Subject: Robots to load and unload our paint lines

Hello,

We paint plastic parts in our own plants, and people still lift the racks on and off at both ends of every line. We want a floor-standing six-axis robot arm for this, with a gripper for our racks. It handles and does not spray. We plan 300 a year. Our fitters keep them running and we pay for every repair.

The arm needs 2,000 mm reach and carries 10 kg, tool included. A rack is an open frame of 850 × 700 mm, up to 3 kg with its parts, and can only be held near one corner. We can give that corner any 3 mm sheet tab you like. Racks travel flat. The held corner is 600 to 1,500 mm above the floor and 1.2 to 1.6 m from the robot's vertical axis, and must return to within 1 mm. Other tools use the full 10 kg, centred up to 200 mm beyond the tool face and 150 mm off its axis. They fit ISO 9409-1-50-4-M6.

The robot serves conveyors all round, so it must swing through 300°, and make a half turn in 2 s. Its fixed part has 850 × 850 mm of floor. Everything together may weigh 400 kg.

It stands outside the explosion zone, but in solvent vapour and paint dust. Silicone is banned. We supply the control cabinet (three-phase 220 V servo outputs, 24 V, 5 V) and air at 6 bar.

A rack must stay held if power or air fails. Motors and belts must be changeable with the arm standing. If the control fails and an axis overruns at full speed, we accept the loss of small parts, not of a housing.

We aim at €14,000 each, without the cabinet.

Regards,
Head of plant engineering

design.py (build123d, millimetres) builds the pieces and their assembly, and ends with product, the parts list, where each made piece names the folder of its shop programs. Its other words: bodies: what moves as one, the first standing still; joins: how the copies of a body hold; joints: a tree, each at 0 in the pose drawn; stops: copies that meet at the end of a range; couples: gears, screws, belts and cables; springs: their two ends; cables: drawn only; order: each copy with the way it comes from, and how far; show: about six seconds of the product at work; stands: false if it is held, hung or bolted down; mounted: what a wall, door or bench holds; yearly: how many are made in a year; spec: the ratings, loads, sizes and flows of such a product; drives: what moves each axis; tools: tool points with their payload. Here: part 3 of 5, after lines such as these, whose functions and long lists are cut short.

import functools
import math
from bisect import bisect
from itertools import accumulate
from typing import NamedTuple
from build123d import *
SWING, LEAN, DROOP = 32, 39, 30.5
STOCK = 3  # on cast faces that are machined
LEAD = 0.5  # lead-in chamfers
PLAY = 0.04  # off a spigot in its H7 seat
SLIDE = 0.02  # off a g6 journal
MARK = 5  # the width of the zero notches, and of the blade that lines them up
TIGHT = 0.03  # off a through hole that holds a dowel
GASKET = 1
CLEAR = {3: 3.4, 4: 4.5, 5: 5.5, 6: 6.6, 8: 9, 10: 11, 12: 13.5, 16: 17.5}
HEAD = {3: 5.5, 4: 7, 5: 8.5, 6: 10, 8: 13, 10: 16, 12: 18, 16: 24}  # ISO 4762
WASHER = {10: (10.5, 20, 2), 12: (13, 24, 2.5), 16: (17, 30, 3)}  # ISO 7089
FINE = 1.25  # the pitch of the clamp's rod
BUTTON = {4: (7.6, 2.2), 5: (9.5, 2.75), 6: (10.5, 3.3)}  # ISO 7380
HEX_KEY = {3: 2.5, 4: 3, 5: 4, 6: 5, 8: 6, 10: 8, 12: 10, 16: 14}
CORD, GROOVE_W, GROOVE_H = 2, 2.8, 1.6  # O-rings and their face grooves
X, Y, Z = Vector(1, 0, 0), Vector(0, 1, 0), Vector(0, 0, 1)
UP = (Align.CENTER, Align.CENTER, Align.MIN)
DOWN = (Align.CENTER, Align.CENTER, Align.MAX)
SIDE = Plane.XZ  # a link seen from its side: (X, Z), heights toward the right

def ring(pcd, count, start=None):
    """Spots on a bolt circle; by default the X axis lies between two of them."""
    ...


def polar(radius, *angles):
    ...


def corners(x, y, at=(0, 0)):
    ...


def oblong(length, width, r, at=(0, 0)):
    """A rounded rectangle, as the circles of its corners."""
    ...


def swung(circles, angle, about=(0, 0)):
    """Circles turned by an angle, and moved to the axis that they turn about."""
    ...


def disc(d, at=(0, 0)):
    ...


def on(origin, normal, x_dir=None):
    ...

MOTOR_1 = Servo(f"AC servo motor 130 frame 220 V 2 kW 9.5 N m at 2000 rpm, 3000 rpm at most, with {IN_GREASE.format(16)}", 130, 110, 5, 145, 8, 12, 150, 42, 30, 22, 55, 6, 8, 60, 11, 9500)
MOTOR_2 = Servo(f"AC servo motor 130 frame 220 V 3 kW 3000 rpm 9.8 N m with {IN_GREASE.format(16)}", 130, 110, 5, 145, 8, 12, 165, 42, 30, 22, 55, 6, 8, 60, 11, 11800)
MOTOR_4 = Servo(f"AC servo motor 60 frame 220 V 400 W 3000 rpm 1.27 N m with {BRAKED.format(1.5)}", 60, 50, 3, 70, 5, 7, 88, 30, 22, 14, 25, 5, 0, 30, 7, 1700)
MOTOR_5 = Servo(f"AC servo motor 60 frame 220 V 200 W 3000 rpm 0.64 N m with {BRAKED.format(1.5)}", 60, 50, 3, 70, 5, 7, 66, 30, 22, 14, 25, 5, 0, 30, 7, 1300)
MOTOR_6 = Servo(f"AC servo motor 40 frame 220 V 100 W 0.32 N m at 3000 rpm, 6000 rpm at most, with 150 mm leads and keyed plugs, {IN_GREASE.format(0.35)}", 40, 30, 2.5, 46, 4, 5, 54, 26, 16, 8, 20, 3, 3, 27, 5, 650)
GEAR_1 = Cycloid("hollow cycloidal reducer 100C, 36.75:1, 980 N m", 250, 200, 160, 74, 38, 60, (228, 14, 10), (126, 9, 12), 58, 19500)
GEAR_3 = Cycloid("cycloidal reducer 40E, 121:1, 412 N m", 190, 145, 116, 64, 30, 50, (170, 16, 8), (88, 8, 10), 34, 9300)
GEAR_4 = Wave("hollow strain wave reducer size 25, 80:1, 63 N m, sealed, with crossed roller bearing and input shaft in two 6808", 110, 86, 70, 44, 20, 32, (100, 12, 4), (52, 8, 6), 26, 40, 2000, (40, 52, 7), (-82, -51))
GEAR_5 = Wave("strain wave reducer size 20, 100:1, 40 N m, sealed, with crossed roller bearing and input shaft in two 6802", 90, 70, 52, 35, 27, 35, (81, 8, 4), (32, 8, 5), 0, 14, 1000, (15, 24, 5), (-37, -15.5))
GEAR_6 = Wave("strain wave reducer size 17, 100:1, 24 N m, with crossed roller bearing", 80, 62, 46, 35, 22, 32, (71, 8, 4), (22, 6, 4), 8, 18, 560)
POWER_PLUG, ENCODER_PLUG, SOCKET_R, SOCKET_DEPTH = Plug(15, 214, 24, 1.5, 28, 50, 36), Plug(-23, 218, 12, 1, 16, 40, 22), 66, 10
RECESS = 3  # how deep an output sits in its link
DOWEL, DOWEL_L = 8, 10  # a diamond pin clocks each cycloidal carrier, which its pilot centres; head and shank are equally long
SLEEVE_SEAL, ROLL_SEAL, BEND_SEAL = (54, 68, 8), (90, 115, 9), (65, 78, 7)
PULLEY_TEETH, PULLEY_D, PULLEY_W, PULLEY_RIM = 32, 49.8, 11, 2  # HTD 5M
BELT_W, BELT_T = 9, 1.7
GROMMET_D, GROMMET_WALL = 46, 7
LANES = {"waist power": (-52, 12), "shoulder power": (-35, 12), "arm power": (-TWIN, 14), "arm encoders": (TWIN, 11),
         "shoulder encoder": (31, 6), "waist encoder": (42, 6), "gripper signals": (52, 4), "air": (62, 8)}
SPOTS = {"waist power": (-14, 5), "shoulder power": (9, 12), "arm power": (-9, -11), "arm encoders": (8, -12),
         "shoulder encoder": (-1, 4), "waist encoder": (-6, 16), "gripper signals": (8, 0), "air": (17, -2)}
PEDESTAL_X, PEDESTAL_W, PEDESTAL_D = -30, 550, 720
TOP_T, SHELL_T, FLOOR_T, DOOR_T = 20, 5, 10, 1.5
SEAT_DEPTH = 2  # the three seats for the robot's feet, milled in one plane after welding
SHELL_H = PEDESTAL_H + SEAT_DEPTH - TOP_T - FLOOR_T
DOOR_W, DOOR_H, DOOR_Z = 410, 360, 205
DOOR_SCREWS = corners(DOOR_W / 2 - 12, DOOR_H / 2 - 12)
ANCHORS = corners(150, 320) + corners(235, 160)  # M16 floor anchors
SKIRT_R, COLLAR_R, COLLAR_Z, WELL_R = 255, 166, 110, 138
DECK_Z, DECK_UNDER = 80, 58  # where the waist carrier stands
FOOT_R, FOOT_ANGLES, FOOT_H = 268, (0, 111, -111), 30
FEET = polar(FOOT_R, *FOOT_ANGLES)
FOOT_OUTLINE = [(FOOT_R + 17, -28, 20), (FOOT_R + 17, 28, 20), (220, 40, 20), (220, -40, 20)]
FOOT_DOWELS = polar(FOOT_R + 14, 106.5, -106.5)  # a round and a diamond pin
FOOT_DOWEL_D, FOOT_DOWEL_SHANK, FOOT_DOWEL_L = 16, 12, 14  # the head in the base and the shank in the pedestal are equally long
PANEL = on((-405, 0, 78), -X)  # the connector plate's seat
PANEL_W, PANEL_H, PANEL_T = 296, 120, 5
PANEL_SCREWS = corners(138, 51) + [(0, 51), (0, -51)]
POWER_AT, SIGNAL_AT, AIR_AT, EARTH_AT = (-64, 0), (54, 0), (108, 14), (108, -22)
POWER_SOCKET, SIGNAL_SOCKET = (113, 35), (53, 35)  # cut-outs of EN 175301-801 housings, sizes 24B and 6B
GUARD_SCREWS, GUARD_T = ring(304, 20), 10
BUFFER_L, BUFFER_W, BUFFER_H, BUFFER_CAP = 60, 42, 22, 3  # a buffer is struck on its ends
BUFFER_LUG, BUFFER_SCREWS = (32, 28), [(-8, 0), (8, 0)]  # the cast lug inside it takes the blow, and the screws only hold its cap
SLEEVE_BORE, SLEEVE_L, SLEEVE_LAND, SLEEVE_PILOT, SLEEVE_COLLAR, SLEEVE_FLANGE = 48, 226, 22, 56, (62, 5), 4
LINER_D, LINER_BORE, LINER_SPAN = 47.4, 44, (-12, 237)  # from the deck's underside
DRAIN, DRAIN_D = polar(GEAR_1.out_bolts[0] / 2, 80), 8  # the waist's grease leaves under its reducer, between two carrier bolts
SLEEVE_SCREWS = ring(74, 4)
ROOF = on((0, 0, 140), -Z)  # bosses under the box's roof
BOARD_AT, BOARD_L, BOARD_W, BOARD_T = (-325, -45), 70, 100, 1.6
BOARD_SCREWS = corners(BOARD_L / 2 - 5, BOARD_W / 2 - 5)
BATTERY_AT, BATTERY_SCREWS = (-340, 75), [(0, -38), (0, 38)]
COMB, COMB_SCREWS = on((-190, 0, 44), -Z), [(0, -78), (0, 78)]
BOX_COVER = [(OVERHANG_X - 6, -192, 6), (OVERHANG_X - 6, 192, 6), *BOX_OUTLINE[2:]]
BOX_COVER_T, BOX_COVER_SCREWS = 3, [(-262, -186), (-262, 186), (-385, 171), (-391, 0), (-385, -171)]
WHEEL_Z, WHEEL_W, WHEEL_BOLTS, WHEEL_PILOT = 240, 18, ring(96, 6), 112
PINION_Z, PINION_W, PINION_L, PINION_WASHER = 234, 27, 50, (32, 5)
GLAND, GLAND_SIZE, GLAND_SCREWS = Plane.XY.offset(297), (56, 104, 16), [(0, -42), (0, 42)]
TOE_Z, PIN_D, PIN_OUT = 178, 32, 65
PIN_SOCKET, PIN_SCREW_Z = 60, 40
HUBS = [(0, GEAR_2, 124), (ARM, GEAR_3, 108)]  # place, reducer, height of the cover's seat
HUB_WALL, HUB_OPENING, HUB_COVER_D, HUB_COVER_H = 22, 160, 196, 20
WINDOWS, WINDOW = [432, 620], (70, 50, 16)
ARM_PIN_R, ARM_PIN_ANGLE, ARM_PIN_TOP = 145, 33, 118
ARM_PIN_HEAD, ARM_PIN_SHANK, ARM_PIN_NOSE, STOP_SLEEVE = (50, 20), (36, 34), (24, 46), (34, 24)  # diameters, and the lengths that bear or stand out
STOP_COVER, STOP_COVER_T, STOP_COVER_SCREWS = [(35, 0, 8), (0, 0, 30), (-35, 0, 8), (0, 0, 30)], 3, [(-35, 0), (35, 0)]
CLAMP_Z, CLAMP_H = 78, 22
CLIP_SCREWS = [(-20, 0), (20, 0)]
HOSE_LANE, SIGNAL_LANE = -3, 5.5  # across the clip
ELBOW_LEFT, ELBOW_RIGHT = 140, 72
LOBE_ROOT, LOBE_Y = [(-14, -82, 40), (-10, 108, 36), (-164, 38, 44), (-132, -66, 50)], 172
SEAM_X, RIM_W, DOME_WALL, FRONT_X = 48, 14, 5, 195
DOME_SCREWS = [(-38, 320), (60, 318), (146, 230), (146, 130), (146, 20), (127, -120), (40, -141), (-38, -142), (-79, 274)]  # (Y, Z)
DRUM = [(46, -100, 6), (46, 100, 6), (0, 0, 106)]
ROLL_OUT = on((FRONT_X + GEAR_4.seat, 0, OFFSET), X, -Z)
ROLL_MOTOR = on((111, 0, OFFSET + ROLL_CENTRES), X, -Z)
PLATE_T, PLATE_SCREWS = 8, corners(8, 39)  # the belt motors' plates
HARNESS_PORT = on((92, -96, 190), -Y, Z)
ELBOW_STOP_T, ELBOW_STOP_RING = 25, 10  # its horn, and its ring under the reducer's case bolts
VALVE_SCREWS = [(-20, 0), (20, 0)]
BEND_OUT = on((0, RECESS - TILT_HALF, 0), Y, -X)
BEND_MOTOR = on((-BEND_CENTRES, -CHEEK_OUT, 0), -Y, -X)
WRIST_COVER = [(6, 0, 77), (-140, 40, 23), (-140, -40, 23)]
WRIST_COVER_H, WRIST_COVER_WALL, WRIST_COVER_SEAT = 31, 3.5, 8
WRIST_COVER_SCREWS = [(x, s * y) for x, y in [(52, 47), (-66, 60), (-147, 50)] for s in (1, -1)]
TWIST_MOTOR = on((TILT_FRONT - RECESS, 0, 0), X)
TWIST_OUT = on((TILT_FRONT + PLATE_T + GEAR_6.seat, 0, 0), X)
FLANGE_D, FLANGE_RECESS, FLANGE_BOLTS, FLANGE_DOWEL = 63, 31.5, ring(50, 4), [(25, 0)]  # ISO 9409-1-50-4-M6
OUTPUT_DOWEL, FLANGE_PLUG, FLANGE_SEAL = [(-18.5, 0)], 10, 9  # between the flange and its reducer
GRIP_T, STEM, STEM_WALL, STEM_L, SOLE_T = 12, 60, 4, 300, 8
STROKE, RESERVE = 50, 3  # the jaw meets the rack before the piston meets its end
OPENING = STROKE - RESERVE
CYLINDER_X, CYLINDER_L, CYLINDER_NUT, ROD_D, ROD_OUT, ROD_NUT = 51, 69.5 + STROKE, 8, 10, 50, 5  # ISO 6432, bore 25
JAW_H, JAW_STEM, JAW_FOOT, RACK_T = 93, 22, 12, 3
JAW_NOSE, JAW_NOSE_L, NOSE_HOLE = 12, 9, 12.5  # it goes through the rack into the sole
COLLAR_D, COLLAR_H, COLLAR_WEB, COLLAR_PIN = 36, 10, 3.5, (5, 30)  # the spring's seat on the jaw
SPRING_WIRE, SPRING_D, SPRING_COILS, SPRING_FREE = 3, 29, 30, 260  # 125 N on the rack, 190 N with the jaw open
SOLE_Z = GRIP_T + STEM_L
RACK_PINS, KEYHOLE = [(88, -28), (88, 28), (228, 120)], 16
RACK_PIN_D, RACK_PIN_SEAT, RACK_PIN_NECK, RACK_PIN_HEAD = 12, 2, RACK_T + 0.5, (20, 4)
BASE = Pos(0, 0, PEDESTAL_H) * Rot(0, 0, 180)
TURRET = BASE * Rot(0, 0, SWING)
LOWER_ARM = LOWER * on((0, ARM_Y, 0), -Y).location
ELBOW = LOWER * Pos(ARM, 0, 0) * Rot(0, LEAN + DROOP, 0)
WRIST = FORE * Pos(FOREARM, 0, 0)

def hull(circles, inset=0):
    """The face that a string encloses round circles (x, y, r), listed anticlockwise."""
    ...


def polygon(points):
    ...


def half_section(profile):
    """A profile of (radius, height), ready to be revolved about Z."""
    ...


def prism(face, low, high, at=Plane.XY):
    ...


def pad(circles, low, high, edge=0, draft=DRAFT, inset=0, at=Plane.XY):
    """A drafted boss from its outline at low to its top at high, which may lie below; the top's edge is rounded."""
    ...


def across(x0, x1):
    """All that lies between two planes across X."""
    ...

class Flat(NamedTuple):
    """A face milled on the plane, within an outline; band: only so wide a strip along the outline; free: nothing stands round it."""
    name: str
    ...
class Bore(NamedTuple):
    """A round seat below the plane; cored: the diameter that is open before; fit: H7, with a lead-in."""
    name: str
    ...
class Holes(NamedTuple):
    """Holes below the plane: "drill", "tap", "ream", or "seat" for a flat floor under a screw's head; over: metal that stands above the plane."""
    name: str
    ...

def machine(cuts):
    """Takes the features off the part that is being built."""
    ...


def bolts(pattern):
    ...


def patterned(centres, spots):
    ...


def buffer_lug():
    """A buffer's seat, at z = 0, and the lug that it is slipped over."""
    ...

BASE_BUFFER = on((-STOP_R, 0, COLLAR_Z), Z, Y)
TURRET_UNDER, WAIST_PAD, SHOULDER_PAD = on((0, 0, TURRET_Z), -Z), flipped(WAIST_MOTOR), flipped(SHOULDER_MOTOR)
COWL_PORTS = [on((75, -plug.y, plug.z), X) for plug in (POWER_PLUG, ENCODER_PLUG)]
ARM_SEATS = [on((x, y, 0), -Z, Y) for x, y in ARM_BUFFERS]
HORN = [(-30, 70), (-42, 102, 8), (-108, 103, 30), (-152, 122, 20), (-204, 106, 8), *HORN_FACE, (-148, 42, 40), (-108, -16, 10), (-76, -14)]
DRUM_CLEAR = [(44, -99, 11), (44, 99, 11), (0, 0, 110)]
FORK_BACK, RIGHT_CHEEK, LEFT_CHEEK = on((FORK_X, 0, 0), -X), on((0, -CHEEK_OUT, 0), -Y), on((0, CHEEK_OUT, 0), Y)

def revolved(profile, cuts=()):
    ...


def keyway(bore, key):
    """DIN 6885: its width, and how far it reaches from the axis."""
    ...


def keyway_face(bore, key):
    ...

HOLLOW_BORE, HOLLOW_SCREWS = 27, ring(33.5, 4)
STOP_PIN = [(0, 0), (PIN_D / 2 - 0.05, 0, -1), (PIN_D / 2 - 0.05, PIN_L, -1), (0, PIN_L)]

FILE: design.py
STOP_PIN_CUTS = [Holes("cross screw", on((0, -PIN_D / 2, PIN_SOCKET - PIN_SCREW_Z), -Y), [(0, 0)], 8, 15, "tap")]


def make_stop_pin():
    """Solid, and set deep in the turret's toe: it bears 50 kN at the buffer, against 11 kN from the drive's peak torque.
    With the arm outstretched the elbow housing yields first, at 22.7 kN, so a stop that slides below that is still to be worked out.
    The pin is tough, not hard: at about 85 kN it bends a few millimetres, and it is changed with the buffer.
    For that the waist is turned over the pocket in the base, where the pin drops out once its screw is undone."""
    return revolved(STOP_PIN, STOP_PIN_CUTS)


HEAD_R, SHANK_R, NOSE_R, HEAD_Z = ARM_PIN_HEAD[0] / 2 - 0.2, ARM_PIN_SHANK[0] / 2 - 0.1, ARM_PIN_NOSE[0] / 2, ARM_PIN_TOP - ARM_PIN_HEAD[1]
SHOULDER_PIN = [(0, -ARM_PIN_NOSE[1]), (NOSE_R, -ARM_PIN_NOSE[1], -1), (NOSE_R, 0), (SHANK_R, 10), (SHANK_R, HEAD_Z - 7), (HEAD_R, HEAD_Z), (HEAD_R, ARM_PIN_TOP, -1), (0, ARM_PIN_TOP)]
SHOULDER_PIN_CUTS = [Holes("cover screw", Plane.XY.offset(ARM_PIN_TOP), [(0, 0)], 6, 12, "tap")]


def make_shoulder_stop_pin():
    """Its nose is the weakest link: it yields at 52 kN, against 18 kN from the drive's peak torque, and a blow of 560 J, more than the shoulder brings at full speed and reach, bends it 16 degrees.
    The wide hole for its head lets a bent pin be tilted and drawn out by its cover, with the arm in place."""
    return revolved(SHOULDER_PIN, SHOULDER_PIN_CUTS)


def make_stop_sleeve():
    """A length of rubber hose, stretched over the pin's nose."""
    return revolved(tube_profile(ARM_PIN_NOSE[0] - 2, STOP_SLEEVE[0], 0, STOP_SLEEVE[1]))


LAND_D, LAND_Z, PILOT_L = SLEEVE_SEAL[0], SLEEVE_L - SLEEVE_LAND, DECK_Z - DECK_UNDER
WAIST_SLEEVE = [(SLEEVE_BORE / 2, 0, -2), (SLEEVE_COLLAR[0] / 2, 0, -LEAD), (SLEEVE_COLLAR[0] / 2, SLEEVE_COLLAR[1]), (SLEEVE_PILOT / 2 - PLAY / 2, SLEEVE_COLLAR[1]),
                (SLEEVE_PILOT / 2 - PLAY / 2, PILOT_L), (LAND_D / 2 + 0.5, PILOT_L + 2), (LAND_D / 2 + 0.5, LAND_Z - 2), (LAND_D / 2, LAND_Z), (LAND_D / 2, SLEEVE_L - 4),
                (LAND_D / 2 - 1, SLEEVE_L), (SLEEVE_BORE / 2, SLEEVE_L, -1)]


def make_waist_sleeve():
    """Collar, pilot, and a hard, ground land with a lead-in for the seal (DIN 3760)."""
    return revolved(WAIST_SLEEVE)


def make_waist_liner():
    """It keeps the twisting cables off the steel; its bead lies between the sleeve's mouth and the flange."""
    r, bore, (low, high) = LINER_D / 2, LINER_BORE / 2, LINER_SPAN
    return revolved([(bore, low, 1.5), (r, low), (r, -GASKET), (r + 2, -GASKET), (r + 2, 0), (r, 2), (r, high, -LEAD), (bore, high, 1)])


CENTRING_RING = [(10, 0), (FLANGE_RECESS / 2 - PLAY / 2, 0, -LEAD), (FLANGE_RECESS / 2 - PLAY / 2, 10, -LEAD), (10, 10)]


def make_centring_ring():
    return revolved(CENTRING_RING)


JAW = [(0, 0), (JAW_STEM / 2, 0, -2), (JAW_STEM / 2, JAW_H, -LEAD), (JAW_NOSE / 2, JAW_H), (JAW_NOSE / 2, JAW_H + JAW_NOSE_L, -2), (0, JAW_H + JAW_NOSE_L)]
JAW_THREAD = Holes("rod thread", on((0, 0, 0), -Z), [(0, 0)], ROD_D, 17, "tap", pitch=FINE)
COLLAR_SEAT = JAW_H - JAW_FOOT
COLLAR_PIN_Z = COLLAR_SEAT + COLLAR_WEB + COLLAR_PIN[0] / 2
JAW_CUTS = [JAW_THREAD, Holes("collar pin", on((JAW_STEM / 2, 0, COLLAR_PIN_Z), X), [(0, 0)], COLLAR_PIN[0] + 0.1, JAW_STEM + 1)]


def make_clamp_jaw():
    """It is screwed on and locked by the rod's nut, with a tommy bar in its cross hole, before the spring goes over it."""
    return revolved(JAW, JAW_CUTS)


SPRING_COLLAR = [(JAW_STEM / 2 + 0.1, 0, -LEAD), (COLLAR_D / 2, 0, -LEAD), (COLLAR_D / 2, COLLAR_H, -LEAD), (COLLAR_PIN[1] / 2 + 0.5, COLLAR_H, -LEAD),
                 (COLLAR_PIN[1] / 2 + 0.5, COLLAR_WEB), (JAW_STEM / 2 + 0.1, COLLAR_WEB)]


def make_spring_collar():
    """It is pressed up against the spring while the cross pin goes in, and then shuts that pin in."""
    return revolved(SPRING_COLLAR)


NECK_TOP = RACK_PIN_SEAT + RACK_PIN_NECK
RACK_PIN_L = NECK_TOP + RACK_PIN_HEAD[1]
RACK_PIN = [(0, 0), (RACK_PIN_D / 2 - 0.05, 0, -LEAD), (RACK_PIN_D / 2 - 0.05, NECK_TOP), (RACK_PIN_HEAD[0] / 2, NECK_TOP, -1.5), (RACK_PIN_HEAD[0] / 2, RACK_PIN_L, -1.5), (0, RACK_PIN_L)]
RACK_PIN_CUTS = [Holes("screw", on((0, 0, 0), -Z), [(0, 0)], 6, RACK_PIN_L + 2, "tap")]


def make_rack_pin():
    """A rack of 3 kg that is stopped at 4 g pulls on the outermost with 240 N."""
    return revolved(RACK_PIN, RACK_PIN_CUTS)


SPRING_Z = GRIP_T + CYLINDER_L
SPRING_L = SOLE_Z - RACK_T - JAW_FOOT - SPRING_Z


def make_clamp_spring():
    """It shuts the jaw: it stands on the cylinder's front face, and is guided by the cylinder's nose and the jaw's stem."""
    return revolved(tube_profile(SPRING_D - 2 * SPRING_WIRE, SPRING_D, 0, SPRING_L))


# ================================================================ laser-cut and sawn pieces: flat outlines and their holes
def pierced(outline, *holes):
    """A flat blank with openings, each a list of circles."""
    return Face(hull(outline).outer_wire(), [hull(h).outer_wire() for h in holes])


def round_holes(d, spots):
    return [disc(d, spot) for spot in spots]


def plate(blank, thickness, cuts=()):
    with BuildPart() as piece:
        extrude(blank, thickness, (0, 0, 1))
        machine(cuts)
    return piece.part


PEDESTAL_OUTLINE = oblong(PEDESTAL_W, PEDESTAL_D, 2 * SHELL_T)
under_base = lambda spots: [(-x - PEDESTAL_X, -y) for x, y in spots]
FOOT_SEATS = Plane.XY.offset(TOP_T - SEAT_DEPTH)
TOP_CUTS = [*(Flat("foot seat", FOOT_SEATS, swung([(x, y, r + 4) for x, y, r in FOOT_OUTLINE], 180 + angle, (-PEDESTAL_X, 0)), SEAT_DEPTH + 1) for angle in FOOT_ANGLES),
            Holes("foot bolts", FOOT_SEATS, under_base(FEET), 16, TOP_T + 2, "tap"),
            *(Bore("dowel hole", Plane((*spot, TOP_T - SEAT_DEPTH)), FOOT_DOWEL_SHANK - TIGHT, TOP_T - SEAT_DEPTH + 0.5) for spot in under_base(FOOT_DOWELS))]


def top_blank():
    """The opening under the base reaches the cable comb and its screws"""
    return pierced(PEDESTAL_OUTLINE, disc(300, (-PEDESTAL_X, 0)) + [(x, y, 22) for x, y in under_base((COMB.origin.X, y) for _, y in COMB_SCREWS[::-1])])


def make_pedestal_top():
    return plate(top_blank(), TOP_T, TOP_CUTS)


def floor_blank():
    return pierced(PEDESTAL_OUTLINE, oblong(400, 560, 60), *round_holes(18, ANCHORS))


def make_floor_frame():
    return plate(floor_blank(), FLOOR_T)


DOOR_OPENING = oblong(DOOR_W, DOOR_H, 8, (0, DOOR_Z - FLOOR_T))


def make_pedestal_shell():
    """Half of the pedestal's wall, a U whose front lies on y = 0."""
    w, d, t = PEDESTAL_W / 2, PEDESTAL_D / 2, SHELL_T
    with BuildPart() as shell:
        extrude(polygon([(-w, d), (-w, 0, 2 * t), (w, 0, 2 * t), (w, d), (w - t, d), (w - t, t, t), (t - w, t, t), (t - w, d)]), SHELL_H, (0, 0, 1))
        extrude(SIDE * hull(DOOR_OPENING), 2 * t, both=True, mode=Mode.SUBTRACT)
    return shell.part


DOOR_FRAME_CUTS = [Holes("door screws", Plane.XY.offset(SHELL_T), DOOR_SCREWS, 5, SHELL_T + 2, "tap")]


def door_frame_blank():
    return pierced(oblong(DOOR_W + 20, DOOR_H + 20, 6), oblong(DOOR_W - 44, DOOR_H - 44, 20))


def make_door_frame():
    return plate(door_frame_blank(), SHELL_T, DOOR_FRAME_CUTS)


def door_blank():
    return pierced(oblong(DOOR_W - 3, DOOR_H - 3, 7), *round_holes(CLEAR[5], DOOR_SCREWS))


def make_door():
    return plate(door_blank(), DOOR_T)


def guard_blank():
    """With the base's notch for the waist's zero"""
    inner = GEAR_1.d / 2 + 3
    return pierced(disc(2 * COLLAR_R - 4), disc(2 * inner)).cut(hull(oblong(MARK, 12, 1, (0, -inner)))).face()


GUARD_CUTS = [Holes("screws", Plane.XY.offset(GUARD_T), GUARD_SCREWS, CLEAR[6], GUARD_T + 1)]


def make_guard_ring():
    return plate(guard_blank(), GUARD_T, GUARD_CUTS)


def socket_screws(size):
    return corners(size[0] / 2 + 8.5, 16)


PANEL_CUTS = [Holes("socket screws", Plane.XY.offset(PANEL_T), patterned([POWER_AT], socket_screws(POWER_SOCKET)) + patterned([SIGNAL_AT], socket_screws(SIGNAL_SOCKET)), 4, PANEL_T + 2, "tap"),
              Holes("earth screw", Plane.XY.offset(PANEL_T), [EARTH_AT], 5, PANEL_T + 2, "tap")]


def panel_blank():
    return pierced(oblong(PANEL_W, PANEL_H, 8), oblong(*POWER_SOCKET, 3, POWER_AT), oblong(*SIGNAL_SOCKET, 3, SIGNAL_AT), disc(12.5, AIR_AT), *round_holes(CLEAR[5], PANEL_SCREWS))


def make_connector_plate():
    return plate(panel_blank(), PANEL_T, PANEL_CUTS)


def panel_gasket_blank():
    return pierced(oblong(PANEL_W, PANEL_H, 8), oblong(PANEL_W - 40, PANEL_H - 36, 12), *round_holes(CLEAR[5], PANEL_SCREWS))


def make_connector_gasket():
    return plate(panel_gasket_blank(), GASKET)


def box_cover_blank():
    return pierced(BOX_COVER, *round_holes(CLEAR[5], BOX_COVER_SCREWS))

def make_box_cover():
    return plate(box_cover_blank(), BOX_COVER_T)


def sleeve_flange_blank(bore=LINER_D + 0.8):
    return pierced(disc(88), disc(bore), *round_holes(CLEAR[4], SLEEVE_SCREWS))


def make_sleeve_flange():
    """It holds the sleeve's collar up in its seat, and the liner in the sleeve."""
    return plate(sleeve_flange_blank(), SLEEVE_FLANGE)


def sleeve_gasket_blank():
    return sleeve_flange_blank(SLEEVE_BORE + 5)


def make_sleeve_gasket():
    return plate(sleeve_gasket_blank(), GASKET)


def stop_cover_blank():
    return pierced(STOP_COVER, disc(CLEAR[6]), *round_holes(CLEAR[5], STOP_COVER_SCREWS))


def make_stop_cover():
    return plate(stop_cover_blank(), STOP_COVER_T)


STOP_RING_TOP = Plane.XY.offset(ELBOW_STOP_RING)
ELBOW_STOP_CUTS = [Flat("ring", STOP_RING_TOP, disc(GEAR_3.d + 4), ELBOW_STOP_T - ELBOW_STOP_RING, 30), Bore("pilot", STOP_RING_TOP, GEAR_3.body, ELBOW_STOP_RING + 0.5, GEAR_3.body - 2 * STOCK),
                   Holes("case bolts", STOP_RING_TOP, bolts(GEAR_3.case_bolts), CLEAR[GEAR_3.case_bolts[2]], ELBOW_STOP_RING + 1)]


def elbow_stop_blank():
    """Its X and Y are the elbow's X and Z."""
    with BuildSketch(mode=Mode.PRIVATE) as blank:
        Circle(GEAR_3.d / 2)
        add(polygon(HORN))
        Circle(GEAR_3.body / 2 - STOCK, mode=Mode.SUBTRACT)
    return blank.face()


def make_elbow_stop():
    """The reducer's 16 case bolts clamp it to the housing; their friction bears 6 kN m, against 3.6 kN m from a blow at full speed."""
    return plate(elbow_stop_blank(), ELBOW_STOP_T, ELBOW_STOP_CUTS)


def pinion_washer_blank():
    return pierced(disc(PINION_WASHER[0]), disc(CLEAR[MOTOR_1.end_screw]))


def make_pinion_washer():
    return plate(pinion_washer_blank(), PINION_WASHER[1])


def buffer_block():
    return pad(oblong(BUFFER_L, BUFFER_W, 10), 0, BUFFER_H, 2, 1)


def make_buffer():
    with BuildPart() as buffer:
        add(buffer_block())
        add(buffer_lug(), mode=Mode.SUBTRACT)
    return buffer.part


def buffer_cap_blank():
    return pierced(oblong(BUFFER_LUG[0] + 6, BUFFER_LUG[1] + 8, 6), *round_holes(CLEAR[6], BUFFER_SCREWS))


def make_buffer_cap():
    return plate(buffer_cap_blank(), BUFFER_CAP)


def rating_blank():
    return pierced(oblong(76, 110, 4))


def make_rating_plate():
    return plate(rating_blank(), 1)


def warning_blank():
    return pierced(oblong(70, 44, 4))


def make_warning_plate():
    """It says: prop the arm, and release the brake for a moment to see that the prop bears, before any screw is undone."""
    return plate(warning_blank(), 1)


def belt_plate_blank():
    outline = [(25, -25, 6.5), (25, 25, 6.5), (10, 40, 8), (-10, 40, 8), (-25, 25, 6.5), (-25, -25, 6.5), (-10, -40, 8), (10, -40, 8)]
    return pierced(outline, disc(MOTOR_4.pilot - 2))


BELT_PLATE_CUTS = [Bore("motor pilot", on((0, 0, 0), -Z), MOTOR_4.pilot, PLATE_T, MOTOR_4.pilot - 2),
                   *(Flat("tensioning slot", on((0, 0, PLATE_T), -Z), [(x + 1.5, y, CLEAR[4] / 2), (x - 1.5, y, CLEAR[4] / 2)], PLATE_T) for x, y in PLATE_SCREWS),
                   Holes("motor screws", on((0, 0, 0), -Z), ring(MOTOR_4.pcd, 4), MOTOR_4.bolt, PLATE_T + 2, "tap")]


def make_belt_motor_plate():
    return plate(belt_plate_blank(), PLATE_T, BELT_PLATE_CUTS)


def wrist_gasket_blank():
    room = hull(WRIST_COVER, WRIST_COVER_WALL + 0.5).cut(*(hull(disc(16, spot)) for spot in WRIST_COVER_SCREWS)).faces().sort_by(SortBy.AREA)[-1]
    return Face(hull(WRIST_COVER).outer_wire(), [room.outer_wire(), *(hull(h).outer_wire() for h in round_holes(CLEAR[4], WRIST_COVER_SCREWS))])


def make_wrist_gasket():
    return plate(wrist_gasket_blank(), GASKET)


def dome_gasket_blank():
    """A C, open where the drum stands through the seam; its X and Y are the elbow's Y and Z."""
    outside = [(88, -83, 64), (88, 261, 64), (-52, 292, 33), (-52, -115, 33)]
    band = hull(outside).cut(hull(outside, RIM_W + 1), polygon(corners(40, 110, (-70, 0))), *(hull(h) for h in round_holes(CLEAR[5], DOME_SCREWS)))
    return band.faces().sort_by(SortBy.AREA)[-1]


def make_dome_gasket():
    return plate(dome_gasket_blank(), GASKET)


GRIP_CUTS = [Bore("centring ring", on((0, 0, 0), -Z), FLANGE_RECESS, 6), Holes("dowel", on((0, 0, 0), -Z), FLANGE_DOWEL, 6, 7, "ream"),
             Holes("flange screws", on((0, 0, 0), -Z), FLANGE_BOLTS, CLEAR[6], GRIP_T + 1)]


def grip_blank():
    """The cylinder slides into an open slot."""
    return hull(oblong(128, 76, 12, (8, 0))).cut(hull([(100, 0, 11.2), (CYLINDER_X, 0, 11.2)])).face()


def make_gripper_plate():
    return plate(grip_blank(), GRIP_T, GRIP_CUTS)


def make_gripper_stem():
    return plate(pierced(oblong(STEM, STEM, STEM_WALL + 1), oblong(STEM - 2 * STEM_WALL, STEM - 2 * STEM_WALL, 1)), STEM_L)


SOLE_TOP = on((0, 0, 0), -Z)
SOLE_CUTS = [Holes("rack pin seats", SOLE_TOP, RACK_PINS, RACK_PIN_D, RACK_PIN_SEAT, "seat"), Holes("rack pin screws", SOLE_TOP, RACK_PINS, CLEAR[6], SOLE_T + 1),
             Holes("jaw's nose", SOLE_TOP, [(CYLINDER_X, 0)], NOSE_HOLE, SOLE_T + 1)]


def sole_blank():
    """A tongue that reaches under the rack toward its middle"""
    return pierced([(-26, -32, 10), (250, -130, 26), (98, 34, 10), (-26, 32, 10)], oblong(48, 48, 4))


def make_gripper_sole():
    return plate(sole_blank(), SOLE_T, SOLE_CUTS)


PLUG_WALL, PLUG_LIP, PLUG_L = 3, 5, 10


def make_window_plug():
    """A rubber cup that is pushed into its window, 0.6 larger all round."""
    outline = oblong(*WINDOW)
    with BuildPart() as plug:
        add(pad(outline, 0, PLUG_WALL, 1.5, 3, -PLUG_LIP))
        add(pad(outline, 0, -PLUG_L, 1, 1, -0.6))
        add(pad(outline, -PLUG_L, 0, 1, 2, PLUG_WALL), mode=Mode.SUBTRACT)
    return plug.part


def make_encoder_board():
    return plate(pierced(oblong(BOARD_L, BOARD_W, 3), *round_holes(3.2, BOARD_SCREWS)), BOARD_T)


# ================================================================ bought pieces inside
def tube_profile(inner, outer, z0, z1):
    return [(inner / 2, z0), (outer / 2, z0), (outer / 2, z1), (inner / 2, z1)]


def groove(seat_d, z):
    """An O-ring groove round a pilot, sunk upward from z."""
    return half_section(tube_profile(seat_d + 2, seat_d + 2 + 2 * GROOVE_W, z, z + GROOVE_H))


def through(spots, d, z0, z1):
    return Holes("", Plane.XY.offset(z1), spots, d, z1 - z0)


def key_span(motor):
    return motor.shaft_l - min(0.6 * motor.shaft_l, 36), motor.shaft_l - 1


def motor_bearing_size(motor):
    return motor.shaft + 3, round(0.42 * motor.flats + 4), round(0.1 * motor.frame + 1)


def make_stator(motor):
    journal, bearing, width = motor_bearing_size(motor)
    room, back = 0.56 * motor.flats, -motor.stator
    with BuildPart() as stator:
        with BuildSketch():
            Rectangle(motor.frame, motor.frame)
            Circle(motor.pcd / 2 + motor.bolt + (2 if motor.bolt > 5 else 0), mode=Mode.INTERSECT)
        extrude(amount=-motor.flange)
        with BuildSketch():
            RegularPolygon(motor.flats / 2, 8, major_radius=False, rotation=22.5)
        extrude(amount=back)
        revolve(half_section([(0, 0), (motor.pilot / 2 - PLAY / 2, 0), (motor.pilot / 2 - PLAY / 2, motor.pilot_h, -LEAD), (0, motor.pilot_h)]))
        revolve(half_section([(0, 10), (journal / 2 + 0.05, 10), (journal / 2 + 0.05, -2), (bearing / 2, -2), (bearing / 2, -2 - width), (room / 2, -2 - width),
                              (room / 2, back + width), (bearing / 2, back + width), (bearing / 2, back), (0, back)]), mode=Mode.SUBTRACT)
        if motor.frame >= 80:
            revolve(groove(motor.pilot, -GROOVE_H), mode=Mode.SUBTRACT)
        machine([through(ring(motor.pcd, 4), CLEAR[motor.bolt], -motor.flange, 0)])
    return stator.part


def make_rotor(motor):
    """Shaft, magnets, brake disc and encoder disc, with the key in its seat."""
    journal, _, width = motor_bearing_size(motor)
    r, j, back, (key_from, key_to) = motor.shaft / 2 - 0.005, journal / 2 - 0.03, -motor.stator, key_span(motor)
    magnets, lining, code = 0.28 * motor.flats - 0.5, 0.33 * motor.flats, 0.16 * motor.flats
    brake, encoder = back - motor.brake, motor.socket_z
    with BuildPart() as rotor:
        revolve(half_section([(0, motor.shaft_l), (r, motor.shaft_l, -LEAD), (r, motor.pilot_h + 1), (j, motor.pilot_h + 1), (j, -width - 6), (magnets, -width - 6), (magnets, back + width + 4), (j, back + width + 4),
                              (j, back - 3), (lining, back - 3), (lining, back - 7), (r, back - 7), (r, brake), (2, brake), (2, encoder + 1), (code, encoder + 1), (code, encoder), (0, encoder)]))
        with Locations((r, 0, key_from)):
            Box(2 * (keyway(motor.shaft, motor.key)[1] - r - 0.2), motor.key - 0.02, key_to - key_from, align=UP)
        if motor.end_screw:
            machine([through([(0, 0)], motor.end_screw, motor.shaft_l - 2.5 * motor.end_screw, motor.shaft_l)])
    return rotor.part


def make_motor_bearing(motor):
    bore, outside, width = motor_bearing_size(motor)
    return revolved(tube_profile(bore, outside, 0, width))


def socket_block(motor, side):
    inner = 0.22 * motor.flats
    return Solid.make_box(motor.socket - inner, 2 * motor.socket_y - 1, motor.encoder - 2, Plane((inner, side * motor.socket_y - motor.socket_y + 0.5, motor.socket_z - motor.encoder / 2 + 2)))


def socket_face(plug):
    return on((SOCKET_R, plug.y, -plug.z), X)


def round_socket(plug):
    """Adds a large motor's socket to the part that is being built."""
    add(prism(hull(disc(plug.thread + 6)), -26, 0, socket_face(plug)))
    machine([Holes("", socket_face(plug), [(0, 0)], plug.thread, SOCKET_DEPTH)])


def make_round_plug(plug):
    """Its threaded ring is turned by the knurl, which stays outside the cowl."""
    t, r = plug.thread / 2, plug.barrel / 2
    return revolved([(0, 1 - SOCKET_DEPTH), (t, 1 - SOCKET_DEPTH, -1), (t, 0), (r, 0, -LEAD), (r, 15), (r + 2, 15), (r + 2, 29), (r - 1, 29), (r - 1, plug.length, -2), (0, plug.length)])


def make_brake(motor):
    """The magnet body and its cover, with the socket for power and brake."""
    r, top, end, lining = motor.flats / 2 - 1, -motor.stator, -motor.stator - motor.brake, 0.33 * motor.flats + 1
    with BuildPart() as brake:
        add(socket_block(motor, 1))
        revolve(half_section(tube_profile(0, 0.52 * motor.flats + 0.4, end - motor.encoder, end)), mode=Mode.SUBTRACT)
        revolve(half_section([(lining, top), (r, top), (r, end, -1), (motor.shaft / 2 + 0.5, end), (motor.shaft / 2 + 0.5, top - 7.3), (lining, top - 7.3)]))
        if motor in (MOTOR_1, MOTOR_2):
            round_socket(POWER_PLUG)
    return brake.part


def make_encoder(motor):
    r, top = 0.26 * motor.flats, -motor.stator - motor.brake
    with BuildPart() as encoder:
        revolve(half_section([(r - 2, top), (r, top), (r, top - motor.encoder, -1), (0, top - motor.encoder), (0, motor.socket_z - 2), (r - 2, motor.socket_z - 2)]))
        add(socket_block(motor, -1).cut(prism(hull(disc(2 * r - 2)), -400, 0)))
        if motor in (MOTOR_1, MOTOR_2):
            round_socket(ENCODER_PLUG)
    return encoder.part


MAIN_BEARING, RING_PIN, RING_PINS, POSTS_D = (8, 12), 6, 40, 16  # inside a cycloidal reducer; its teeth are left off


def carrier_posts(gear):
    return ring((gear.carrier + carrier_bore(gear)) / 2, 6, 0)


def carrier_bore(gear):
    return 82 if gear is GEAR_1 else gear.bore


def disc_span(gear):
    return -gear.length + 20, -24


def make_cycloid_case(gear):
    bore, body, (low, high) = gear.carrier / 2 + MAIN_BEARING[0], gear.body / 2 - PLAY / 2, disc_span(gear)
    with BuildPart() as case:
        revolve(half_section([(gear.carrier / 2 + 0.05, -8), (body, -8, -1), (body, -gear.face), (gear.d / 2, -gear.face, -1), (gear.d / 2, -gear.seat, -LEAD), (body, -gear.seat),
                              (body, 2 - gear.length, -LEAD), (bore, 2 - gear.length), (bore, -11), (gear.carrier / 2 + 0.05, -11)]))
        revolve(groove(gear.body, -gear.seat), mode=Mode.SUBTRACT)
        with Locations((0, 0, low + 1)), PolarLocations(bore, RING_PINS):
            Cylinder(RING_PIN / 2, high - low - 2, align=UP)
        machine([through(bolts(gear.case_bolts), CLEAR[gear.case_bolts[2]], -gear.seat, -gear.face)])
    return case.part


def make_cycloid_carrier(gear):
    r, (low, high), (circle, _, thread) = gear.carrier / 2 - PLAY / 2, disc_span(gear), gear.out_bolts
    with BuildPart() as carrier:
        revolve(half_section([(gear.bore / 2, 0), (r, 0, -LEAD), (r, high), (gear.bore / 2, high)]))
        revolve(half_section(tube_profile(carrier_bore(gear), 2 * r, -gear.length, low)))
        with Locations((0, 0, low)), Locations(*carrier_posts(gear)):
            Cylinder(POSTS_D / 2, high - low, align=UP)
        revolve(groove(gear.bore + 8, -GROOVE_H), mode=Mode.SUBTRACT)
        machine([through(bolts(gear.out_bolts), thread, -22, 0), through(polar(circle / 2, 0), DOWEL, -DOWEL_L, 0)])
        if gear is GEAR_1:
            machine([through(DRAIN, DRAIN_D, -gear.length, 0)])
            with Locations(*DRAIN):
                add(Solid.revolve(groove(12, -GROOVE_H), 360, Axis.Z), mode=Mode.SUBTRACT)
    return carrier.part


def disc_thickness(gear):
    low, high = disc_span(gear)
    return (high - low) / 2 - 0.5


def make_cycloid_disc(gear):
    """Drawn to the roots of its lobes, 1 off centre."""
    outline = disc(gear.carrier + 2 * MAIN_BEARING[0] - RING_PIN - 3, (1, 0))
    grease_ways = [(way * x, way * y) for x, y in DRAIN for way in (1, -1)] if gear is GEAR_1 else []
    return plate(pierced(outline, disc(carrier_bore(gear) + 2), *round_holes(POSTS_D, carrier_posts(gear)), *round_holes(DRAIN_D + 4, grease_ways)), disc_thickness(gear))


def make_main_bearing(gear):
    return revolved(tube_profile(gear.carrier + 0.06, gear.carrier + 2 * MAIN_BEARING[0], 0, MAIN_BEARING[1]))


def make_input_sleeve():
    """The waist reducer's centre gear, which ends in a flange for the wheel."""
    top = DECK_Z - WHEEL_Z - RECESS
    profile = [(29, -27), (40.95, -27), (40.95, -GEAR_1.length), (34, -GEAR_1.length - 7), (34, top + 12), (WHEEL_PILOT / 2 - PLAY / 2, top + 12), (WHEEL_PILOT / 2 - PLAY / 2, top, -LEAD), (29, top)]
    return revolved(profile, [through(WHEEL_BOLTS, 6, top, top + 12)])


def keyed_hub(profile, motor, tip):
    """A hub that takes a motor's keyed shaft, whose end lies at z = tip."""
    with BuildPart() as hub:
        revolve(half_section(profile))
        with Locations((0, 0, tip)):
            Cylinder(motor.shaft / 2, 80, align=DOWN, mode=Mode.SUBTRACT)
        extrude(keyway_face(motor.shaft, motor.key).moved(Pos(0, 0, tip)), 80, (0, 0, -1), mode=Mode.SUBTRACT)
    return hub.part


def shaft_tip(out, motor_plane, motor):
    return out.to_local_coords(motor_plane.origin).Z + motor.shaft_l


INPUT_NOSE = -16


def make_input_gear(gear, motor, out, motor_plane):
    tip, r, hole = shaft_tip(out, motor_plane, motor), gear.bore / 2 - 0.05, CLEAR[motor.end_screw] / 2
    back = tip - motor.shaft_l + motor.pilot_h + 4
    return keyed_hub([(hole, INPUT_NOSE), (r - 7, INPUT_NOSE, -1), (r - 7, -36), (r, -40), (r, back, -1), (hole, back)], motor, tip)


def spline_r(gear):
    return gear.body / 2 - 7


def input_seat(gear, z):
    return half_section(tube_profile(0, gear.bearing[1], z, z + gear.bearing[2]))


def make_input_bearing(gear):
    bore, outside, width = gear.bearing
    return revolved(tube_profile(bore + 0.06, outside, 0, width))


def make_wave_case(gear):
    """Housing and circular spline, and the boss for the input's bearings."""
    body, hub, low = gear.body / 2 - PLAY / 2, sum(gear.bearing[:2]) / 4 if gear.bearing else gear.hub / 2 + 0.05, -gear.length
    back = [(body, -gear.seat), (body, low, -LEAD)] if gear.seat < gear.length else []
    profile = [(gear.output / 2 + 0.05, -5), (body, -5, -LEAD), (body, -gear.face), (gear.d / 2 - PLAY / 2, -gear.face, -LEAD), (gear.d / 2 - PLAY / 2, -gear.seat), *back,
               (hub, low), (hub, low + 3), (spline_r(gear), low + 3), (spline_r(gear), -15), (body - 3, -15), (body - 3, -7), (gear.output / 2 + 0.05, -7)]
    with BuildPart() as case:
        revolve(half_section(profile))
        if gear.bearing:
            revolve(half_section(tube_profile(2 * hub, gear.bearing[1] + 8, gear.bearing_z[0] - 1, low)))
        for z in gear.bearing_z:
            revolve(input_seat(gear, z), mode=Mode.SUBTRACT)
        machine([through(bolts(gear.case_bolts), CLEAR[gear.case_bolts[2]], -gear.seat, -gear.face)])
    return case.part


def make_crossed_roller(gear):
    return revolved(tube_profile(gear.output + 0.04, gear.body - PLAY - 6, -15, -7))


def make_flexspline(gear):
    """The output ring with the thin cup; its teeth are left off"""
    r, cup, rim = gear.output / 2 - PLAY / 2, spline_r(gear) - 0.3, 5 - gear.length
    profile = [(gear.bore / 2, 0), (r, 0, -LEAD), (r, -15.5), (cup, -15.5), (cup, rim), (cup - 0.8, rim), (cup - 0.8, -16.3), (gear.bore / 2, -16.3)]
    with BuildPart() as flexspline:
        revolve(half_section(profile))
        machine([through(bolts(gear.out_bolts), gear.out_bolts[2], -13, 0)])
        if gear is GEAR_5:
            revolve(half_section(tube_profile(0, gear.bearing[1], -17, gear.bearing_z[1] + gear.bearing[2])), mode=Mode.SUBTRACT)
        if gear is GEAR_6:
            revolve(groove(FLANGE_SEAL, -GROOVE_H), mode=Mode.SUBTRACT)
            machine([through(OUTPUT_DOWEL, 4, -5, 0)])
    return flexspline.part


def wave_cam(gear, bore, shaft_end, nose=None):
    cam, rim, hub = spline_r(gear) - 1.3, 5 - gear.length, gear.hub / 2 - 0.005
    return [(bore / 2, nose or rim + 9), (cam, nose or rim + 9), (cam, rim), (hub, rim), (hub, shaft_end, -LEAD), (bore / 2, shaft_end)]


MOTOR_PULLEY_Z = 12  # a motor's pulley, from its flange
BELT_Z = MOTOR_PULLEY_Z + PULLEY_RIM + 1
DRIVEN_PULLEY_Z = BELT_Z + BELT_W + 0.5 + PULLEY_RIM  # the other pulley's rim stands on the far side of the belt
ROLL_SHAFT_END = ROLL_MOTOR.origin.X + DRIVEN_PULLEY_Z - RECESS - ROLL_OUT.origin.X
BEND_SHAFT_END = BEND_MOTOR.origin.Y - DRIVEN_PULLEY_Z - BEND_OUT.origin.Y
TWIST_TIP = shaft_tip(TWIST_OUT, TWIST_MOTOR, MOTOR_6)


def make_roll_generator():
    return revolved(wave_cam(GEAR_4, HOLLOW_BORE, ROLL_SHAFT_END), [through(HOLLOW_SCREWS, 3, ROLL_SHAFT_END, ROLL_SHAFT_END + 9)])


def make_bend_generator():
    with BuildPart() as generator:
        revolve(half_section(wave_cam(GEAR_5, 0, BEND_SHAFT_END)))
        revolve(half_section(tube_profile(0, GEAR_5.bearing[0], GEAR_5.bearing_z[0], GEAR_5.bearing_z[1] + GEAR_5.bearing[2] - 0.5)))
        with Locations((GEAR_5.hub / 2, 0, BEND_SHAFT_END + 1)):
            Box(2 * (keyway(GEAR_5.hub, MOTOR_5.key)[1] - GEAR_5.hub / 2 - 0.2), MOTOR_5.key - 0.02, 14, align=UP)
    return generator.part


def make_twist_generator():
    return keyed_hub(wave_cam(GEAR_6, CLEAR[3], -GEAR_6.length, TWIST_TIP + 3), MOTOR_6, TWIST_TIP)


def make_belt(centres):
    """Its back; the teeth lie in the pulleys' grooves"""
    pulleys = [(centres, 0, PULLEY_D / 2), (0, 0, PULLEY_D / 2)]
    return plate(Face(hull(pulleys, -BELT_T).outer_wire(), [hull(pulleys).outer_wire()]), BELT_W)


def ball_track(size, play):
    """The ring that the balls sweep"""
    return Solid.make_torus((size[0] + size[1]) / 4, (size[1] - size[0]) / 4 - 2 + play, Plane.XY.offset(size[2] / 2))


def make_inner_ring(size):
    with BuildPart() as inner:
        revolve(half_section(tube_profile(size[0], size[0] + 6, 0, size[2])))
        add(ball_track(size, 0.02), mode=Mode.SUBTRACT)
    return inner.part


def make_outer_ring(size):
    """With its balls and seals."""
    bore, outside, width = size
    with BuildPart() as outer:
        revolve(half_section([(bore / 2 + 3.03, 0.5), (outside / 2 - 3, 0.5), (outside / 2 - 3, 0), (outside / 2, 0), (outside / 2, width), (outside / 2 - 3, width), (outside / 2 - 3, width - 0.5), (bore / 2 + 3.03, width - 0.5)]))
        add(ball_track(size, 0))
    return outer.part


def make_lip_seal(size):
    shaft, outside, width = size[0] / 2, size[1] / 2 + 0.12, size[2]  # its rubber coat is made oversize
    return revolved([(outside, 0), (outside, width), (shaft + 1, width), (shaft - 0.2, 2), (shaft + 1, 1), (shaft + 2.5, width - 2), (outside - 1.5, width - 2), (outside - 1.5, 0)])


def make_o_ring(seat_d):
    with BuildPart() as o_ring:
        Torus(seat_d / 2 + 1 + CORD / 2, CORD / 2)
    return o_ring.part


@functools.cache
def make_screw(standard, d, length):
    with BuildPart() as screw:
        shank = [(0, -length), (d / 2, -length, -0.1 * d)]
        if standard == "ISO4762":
            top = d
            revolve(half_section([*shank, (d / 2, 0), (HEAD[d] / 2, 0), (HEAD[d] / 2, top, -0.1 * d), (0, top)]))
        elif standard == "ISO7380":
            across_head, top = BUTTON[d]
            revolve(half_section([*shank, (d / 2, 0), (across_head / 2, 0), (across_head / 2, 0.15 * top), (0.38 * across_head, 0.65 * top), (0.22 * across_head, top), (0, top)]))
        else:
            top = 0
            revolve(half_section([*shank, (d / 2, 0), (0, 0)]))
        with BuildSketch(Plane.XY.offset(top)):
            RegularPolygon((HEX_KEY[d] if standard == "ISO4762" else HEX_KEY[d - 1] if top else d / 2) / 2, 6, major_radius=False)
        extrude(amount=-0.5 * (top or d), mode=Mode.SUBTRACT)
    return screw.part


def make_dowel(d, length):
    return revolved([(0, 0), (d / 2, 0, -0.1 * d), (d / 2, length, -0.1 * d), (0, length)])


def diamond_relief(r):
    """What is ground off a diamond pin's head; its two lands lie on X."""
    return hull(disc(4 * r)).cut(polygon([(1.6 * r, 0), (0, 0.8 * r), (-1.6 * r, 0), (0, -0.8 * r)]))


def make_carrier_dowel():
    """Its shank is pressed into the carrier with the lands along the bolt circle, so the head gives way toward the pilot."""
    r = (DOWEL - SLIDE) / 2
    with BuildPart() as dowel:
        revolve(half_section([(0, -DOWEL_L), (DOWEL / 2, -DOWEL_L, -LEAD), (DOWEL / 2, 0), (r, 0), (r, DOWEL_L - 3), (r - 1, DOWEL_L), (0, DOWEL_L)]))
        extrude(diamond_relief(r), DOWEL_L, (0, 0, 1), mode=Mode.SUBTRACT)
    return dowel.part


def make_foot_dowel(diamond=False):
    """Its shank is pressed in up to the shoulder of a g6 head with a tapered nose; the diamond one bears only across the line between the two."""
    r, shank, length = (FOOT_DOWEL_D - SLIDE) / 2, FOOT_DOWEL_SHANK / 2, FOOT_DOWEL_L
    with BuildPart() as dowel:
        revolve(half_section([(0, -length), (shank, -length, -1), (shank, 0), (r, 0), (r, length - 5), (r - 1.5, length), (0, length)]))
        if diamond:
            extrude(diamond_relief(r), length, (0, 0, 1), mode=Mode.SUBTRACT)
    return dowel.part


def make_washer(d):
    bore, outside, thickness = WASHER[d]
    return revolved(tube_profile(bore, outside, 0, thickness))


def make_thin_nut(d, flats, height):
    with BuildPart() as nut:
        with BuildSketch():
            RegularPolygon(flats / 2, 6, major_radius=False)
            Circle(d / 2, mode=Mode.SUBTRACT)
        extrude(amount=height)
    return nut.part


def make_plug(height=4, d=12, length=10, head=20):
    """A sealing plug; a tall one is a breather."""
    with BuildPart() as plug:
        revolve(half_section([(0, -length), (d / 2, -length, -1), (d / 2, 0), (head / 2, 0), (head / 2, height, -1), (0, height)]))
        with BuildSketch(Plane.XY.offset(height)):
            RegularPolygon(d / 4, 6, major_radius=False)
        extrude(amount=-4, mode=Mode.SUBTRACT)
    return plug.part


HARNESS = [LANES["arm power"], LANES["arm encoders"]]
COWL_GROMMET_WALL = 5.3


def make_grommet(lanes, wall, hole=GROMMET_D):
    """It grips each cable, and its barb snaps behind the wall."""
    r = hole / 2
    profile = [(0, -wall - 3), (r - 1, -wall - 3), (r + 0.8, -wall), (r, -wall), (r, 0), (r + 4, 0), (r + 4, 3, -1), (0, 3)]
    return revolved(profile, [through([(0, y)], d, -wall - 3, 3) for y, d in lanes])


def make_port_grommet(plug):
    return make_grommet([(0, plug.barrel)], COWL_GROMMET_WALL, plug.port)


def make_cable_gland():
    """It shuts the sleeve's mouth and holds every cable to the turret; its two halves and its inserts as one"""
    return plate(pierced(oblong(*GLAND_SIZE[:2], 10), *round_holes(CLEAR[4], GLAND_SCREWS), *(disc(LANES[name][1], spot) for name, spot in SPOTS.items())), GLAND_SIZE[2])


def make_cable_clamp(length, spots, lanes):
    """Its two halves as one, drawn shut on the cables"""
    return plate(pierced(oblong(22, length, 3), *round_holes(CLEAR[5], spots)), CLAMP_H, [Holes("", on((11, 0, CLAMP_H / 2), X), [(-y, 0)], d, 22) for y, d in lanes])


LUG_T, LUG_L = 0.8, 18


def make_earth_lug():
    with BuildPart() as lug:
        extrude(pierced([(0, 0, 5), (3 - LUG_L, 0, 2.5)], disc(5.3)), LUG_T, (0, 0, 1))
        add(prism(hull(disc(5.4, (0, 2.8))), -LUG_L, 8 - LUG_L, Plane.YZ))
    return lug.part


def make_hose_clip():
    with BuildPart() as clip:
        extrude(hull(oblong(62, 22, 6)), 4, (0, 0, 1))
        add(pad(oblong(28, 22, 5), 0, 16, 3))
        machine([through(CLIP_SCREWS, CLEAR[4], 0, 4), *(Holes("", on((15, 0, 9), X), [(y, 0)], d, 30) for y, d in ((HOSE_LANE, 8.4), (SIGNAL_LANE, 4.4)))])
    return clip.part


def make_tie_mount():
    with BuildPart() as mount:
        extrude(hull(oblong(24, 24, 3)), 2, (0, 0, 1))
        extrude(hull(oblong(6, 20, 2)), 14, (0, 0, 1))
        machine([Holes("", on((4, 0, 8), X), [(-3, 0)], 8.4, 8), Holes("", on((4, 0, 8), X), [(5, 0)], 4.4, 8)])
    return mount.part


def make_socket(size):
    """A heavy-duty panel housing with its insert, which stands 16 into the base."""
    with BuildPart() as socket:
        extrude(hull(oblong(size[0] + 27, size[1] + 8, 3)), 4, (0, 0, 1))
        extrude(hull(oblong(size[0] + 4, size[1] + 4, 4)), 28, (0, 0, 1))
        extrude(hull(oblong(size[0] - 2, size[1] - 2, 3)), 16, (0, 0, -1))
        add(prism(hull(oblong(size[0] - 4, size[1] - 4, 3)), 14, 28), mode=Mode.SUBTRACT)
        machine([through(socket_screws(size), CLEAR[4], 0, 4)])
    return socket.part


def make_air_inlet():
    with BuildPart() as inlet:
        revolve(half_section([(3, -14), (6, -14), (6, 0), (7, 0), (7, 20, -1), (3, 20)]))
        with BuildSketch():
            RegularPolygon(8.5, 6, major_radius=False)
            Circle(3, mode=Mode.SUBTRACT)
        extrude(amount=7)
    return inlet.part


def make_battery():
    with BuildPart() as battery:
        extrude(hull(oblong(20, 88, 4)), 3, (0, 0, 1))
        add(pad(oblong(20, 62, 3), 0, 19, 2))
        machine([through(BATTERY_SCREWS, CLEAR[3], 0, 3)])
    return battery.part


def make_junction(size, spots):
    with BuildPart() as junction:
        extrude(hull(oblong(size[0] + 20, size[1] - 2, 4)), 4, (0, 0, 1))
        extrude(hull(oblong(*size[:2], 2)), size[2], (0, 0, 1))
        machine([through(spots, CLEAR[4], 0, 4)])
    return junction.part


def make_drum_seal():
    """A sponge strip on the dome's edge, as it lies squeezed against the drum."""
    with BuildPart() as seal:
        extrude(SIDE.offset(ELBOW_RIGHT - DOME_WALL) * hull(DRUM_CLEAR).cut(hull(DRUM, 0.8)), DOME_WALL, (0, -1, 0))
        add(across(DRUM[0][0], 100), mode=Mode.SUBTRACT)
    return seal.part


VALVE_H, VALVE_PORTS, VALVE_PLUG = 36, [(54, 10), (54, -10)], (-44, 0)


def make_valve():
    """Valve body, solenoid with its plug, and two push-in fittings."""
    with BuildPart() as valve:
        add(pad(oblong(96, 42, 5, (20, 0)), 0, VALVE_H, 3, 0))
        add(prism(hull(oblong(30, 30, 5, (0, 19))), -58, -28, Plane.YZ))
        add([prism(hull(disc(14, spot)), VALVE_H - 4, VALVE_H + 10) for spot in (*VALVE_PORTS, VALVE_PLUG)])
        machine([through(VALVE_SCREWS, CLEAR[4], 0, VALVE_H), through(VALVE_PORTS, 5, VALVE_H / 2, VALVE_H + 10)])
        add(prism(hull(disc(8, (VALVE_PORTS[0][0], VALVE_H / 2))), -15, 15, SIDE), mode=Mode.SUBTRACT)  # the spool's bore, open
    return valve.part


CYLINDER_BORE, VENT_Z, SENSOR_Z, SENSOR_L = 25, GRIP_T + 9, 96, 22
ROD_THREAD, ROD_FLATS = 22, 9
PORT_X, PORT_Z, FITTING_L = 25, GRIP_T + CYLINDER_L - 11, 12
ROD_END, JAW_Z = GRIP_T + CYLINDER_L + ROD_OUT + OPENING, SOLE_Z - RACK_T - JAW_H


def make_cylinder():
    """ISO 6432, held by the nut on its back thread M22 x 1.5; with an elbow fitting on its rod end, a filter in its back port and the sensor's clip."""
    end = GRIP_T + CYLINDER_L
    with BuildPart() as cylinder:
        revolve(half_section([(0, -10), (11, -10, -1), (11, GRIP_T), (15, GRIP_T), (15, GRIP_T + 22), (13.5, GRIP_T + 22), (13.5, end - 22), (15, end - 22), (15, end, -1), (11, end), (11, end + 22, -1),
                              (ROD_D / 2 + 0.03, end + 22), (ROD_D / 2 + 0.03, end - 24), (CYLINDER_BORE / 2, end - 24), (CYLINDER_BORE / 2, end - 33 - STROKE), (0, end - 33 - STROKE)]))
        add(prism(hull(disc(12, (0, VENT_Z))), 10, 22, Plane.YZ))
        add(prism(hull(oblong(14, 14, 3, (0, PORT_Z))), 12, PORT_X + 7, Plane.YZ))
        add(prism(hull(disc(12, (PORT_X, 0))), PORT_Z - FITTING_L, PORT_Z))
        add(prism(hull(oblong(8, SENSOR_L, 1, (0, SENSOR_Z))), 13, 19, Plane.YZ))
        machine([Holes("vent", on((22, 0, VENT_Z), X), [(0, 0)], 5, 25), through([(0, 0)], 4, VENT_Z, end - 32 - STROKE), through([(PORT_X, 0)], 5, PORT_Z - FITTING_L, PORT_Z + 3),
                 Holes("port", on((PORT_X, 0, PORT_Z), X), [(0, 0)], 4, PORT_X - 8), through([(9, 0)], 4.5, end - 25, PORT_Z + 3)])
    return cylinder.part


def make_piston_rod():
    piston = GRIP_T + CYLINDER_L - 24 - RESERVE
    with BuildPart() as rod:
        revolve(half_section([(0, piston - 9), (CYLINDER_BORE / 2 - 0.03, piston - 9), (CYLINDER_BORE / 2 - 0.03, piston), (ROD_D / 2, piston), (ROD_D / 2, ROD_END, -1), (0, ROD_END)]))
        with Locations((0, 0, ROD_END - ROD_THREAD)), GridLocations(1, ROD_FLATS + 2, 1, 2):
            Box(ROD_D, 2, 5, align=DOWN, mode=Mode.SUBTRACT)
    return rod.part


RACK_L, RACK_W, RACK_BAR = 850, 700, 8


def make_paint_rack():
    """The work: a wire rack with eight black bezels on it; its underside lies on z = 0."""
    left, near = STEM / 2 + 4, -110
    with BuildPart() as rack:
        with BuildSketch():
            with Locations((left + RACK_L / 2, near + RACK_W / 2)):
                with GridLocations(1, (RACK_W - RACK_BAR) / 4, 1, 5):
                    Rectangle(RACK_L, RACK_BAR)
                with GridLocations((RACK_L - RACK_BAR) / 4, 1, 5, 1):
                    Rectangle(RACK_BAR, RACK_W)
            with Locations((left + 20, 0)):
                Rectangle(60, 100, mode=Mode.SUBTRACT)
        extrude(amount=RACK_BAR)
        with BuildSketch():  # a tab and a gusset with the keyholes
            add([hull(oblong(90, 140, 2, (left + 45, 0))), hull(oblong(62, 80, 2, (219, 106)))])
            with Locations(*((x - KEYHOLE / 2, y) for x, y in RACK_PINS)):
                SlotCenterToCenter(KEYHOLE, RACK_PIN_D + 0.4, mode=Mode.SUBTRACT)
            with Locations(*((x - KEYHOLE, y) for x, y in RACK_PINS)):
                Circle(RACK_PIN_HEAD[0] / 2 + 0.75, mode=Mode.SUBTRACT)
            with Locations((CYLINDER_X, 0)):
                Circle(NOSE_HOLE / 2, mode=Mode.SUBTRACT)
        extrude(amount=RACK_T)
        bezel = [(80, -20, 14), (48, 84, 46), (-48, 84, 46), (-80, -20, 14)]
        arch = hull(bezel).cut(hull(bezel, 9), polygon(corners(120, 30, (0, -28))))
        for row in (1, 4):
            for column in range(4):
                stand = on((left + RACK_L * (column + 0.5) / 4, near + RACK_BAR / 2 + (RACK_W - RACK_BAR) * row / 4, 0), -Y)
                add(prism(arch.face(), -3, 3, stand))
    return rack.part


# ================================================================ where the copies go
def at(frame, plane, z=0):
    return frame * plane.location * Pos(0, 0, z)


def spread(place, spots):
    return [place * Pos(x, y, 0) for x, y in spots]


OVER = Rot(180, 0, 0)

PEDESTAL = Pos(PEDESTAL_X, 0, 0)
SHELLS = [PEDESTAL * Rot(0, 0, turn) * Pos(0, -PEDESTAL_D / 2, FLOOR_T) for turn in (0, 180)]
DOORS = [at(shell, on((0, SHELL_T, DOOR_Z - FLOOR_T), -Y)) for shell in SHELLS]
PLATE = at(BASE, PANEL, GASKET + PANEL_T)
BOARD, BATTERY = at(BASE, ROOF) * Pos(*BOARD_AT), at(BASE, ROOF) * Pos(*BATTERY_AT)
CLAMPS = [at(LOWER_ARM, on((x, 0, CLAMP_Z), -Z)) for x in WINDOWS]
EARTH = PLATE * Pos(*EARTH_AT, -PANEL_T) * OVER
BUFFERS = [at(BASE, BASE_BUFFER), *(at(LOWER_ARM, seat) for seat in ARM_SEATS)]
COWLS = [at(TURRET, WAIST_PAD), at(TURRET, SHOULDER_PAD)]
WARNINGS = [COWLS[1] * Pos(0, 80, 0) * Rot(1, 0, 0) * on((0, 0, 95), Y).location, at(ELBOW, on((-95, LOBE_Y, -10), Y))]  # at motors 2 and 3
HUB_COVERS = [LOWER_ARM * Pos(x, 0, top) for x, _, top in HUBS]
WRIST_COVERS = [at(WRIST, cheek, GASKET) for cheek in (LEFT_CHEEK, RIGHT_CHEEK)]
TIE_MOUNT = WRIST_COVERS[0] * Pos(-107, 34, WRIST_COVER_H) * Rot(0, 0, -DROOP)
COWL_GROMMETS, ENCODER_GROMMETS = ([at(cowl, port) for cowl in COWLS] for port in COWL_PORTS)
GROMMETS = [*(cover * Pos(0, 0, HUB_COVER_H) for cover in HUB_COVERS), at(ELBOW, HARNESS_PORT)]
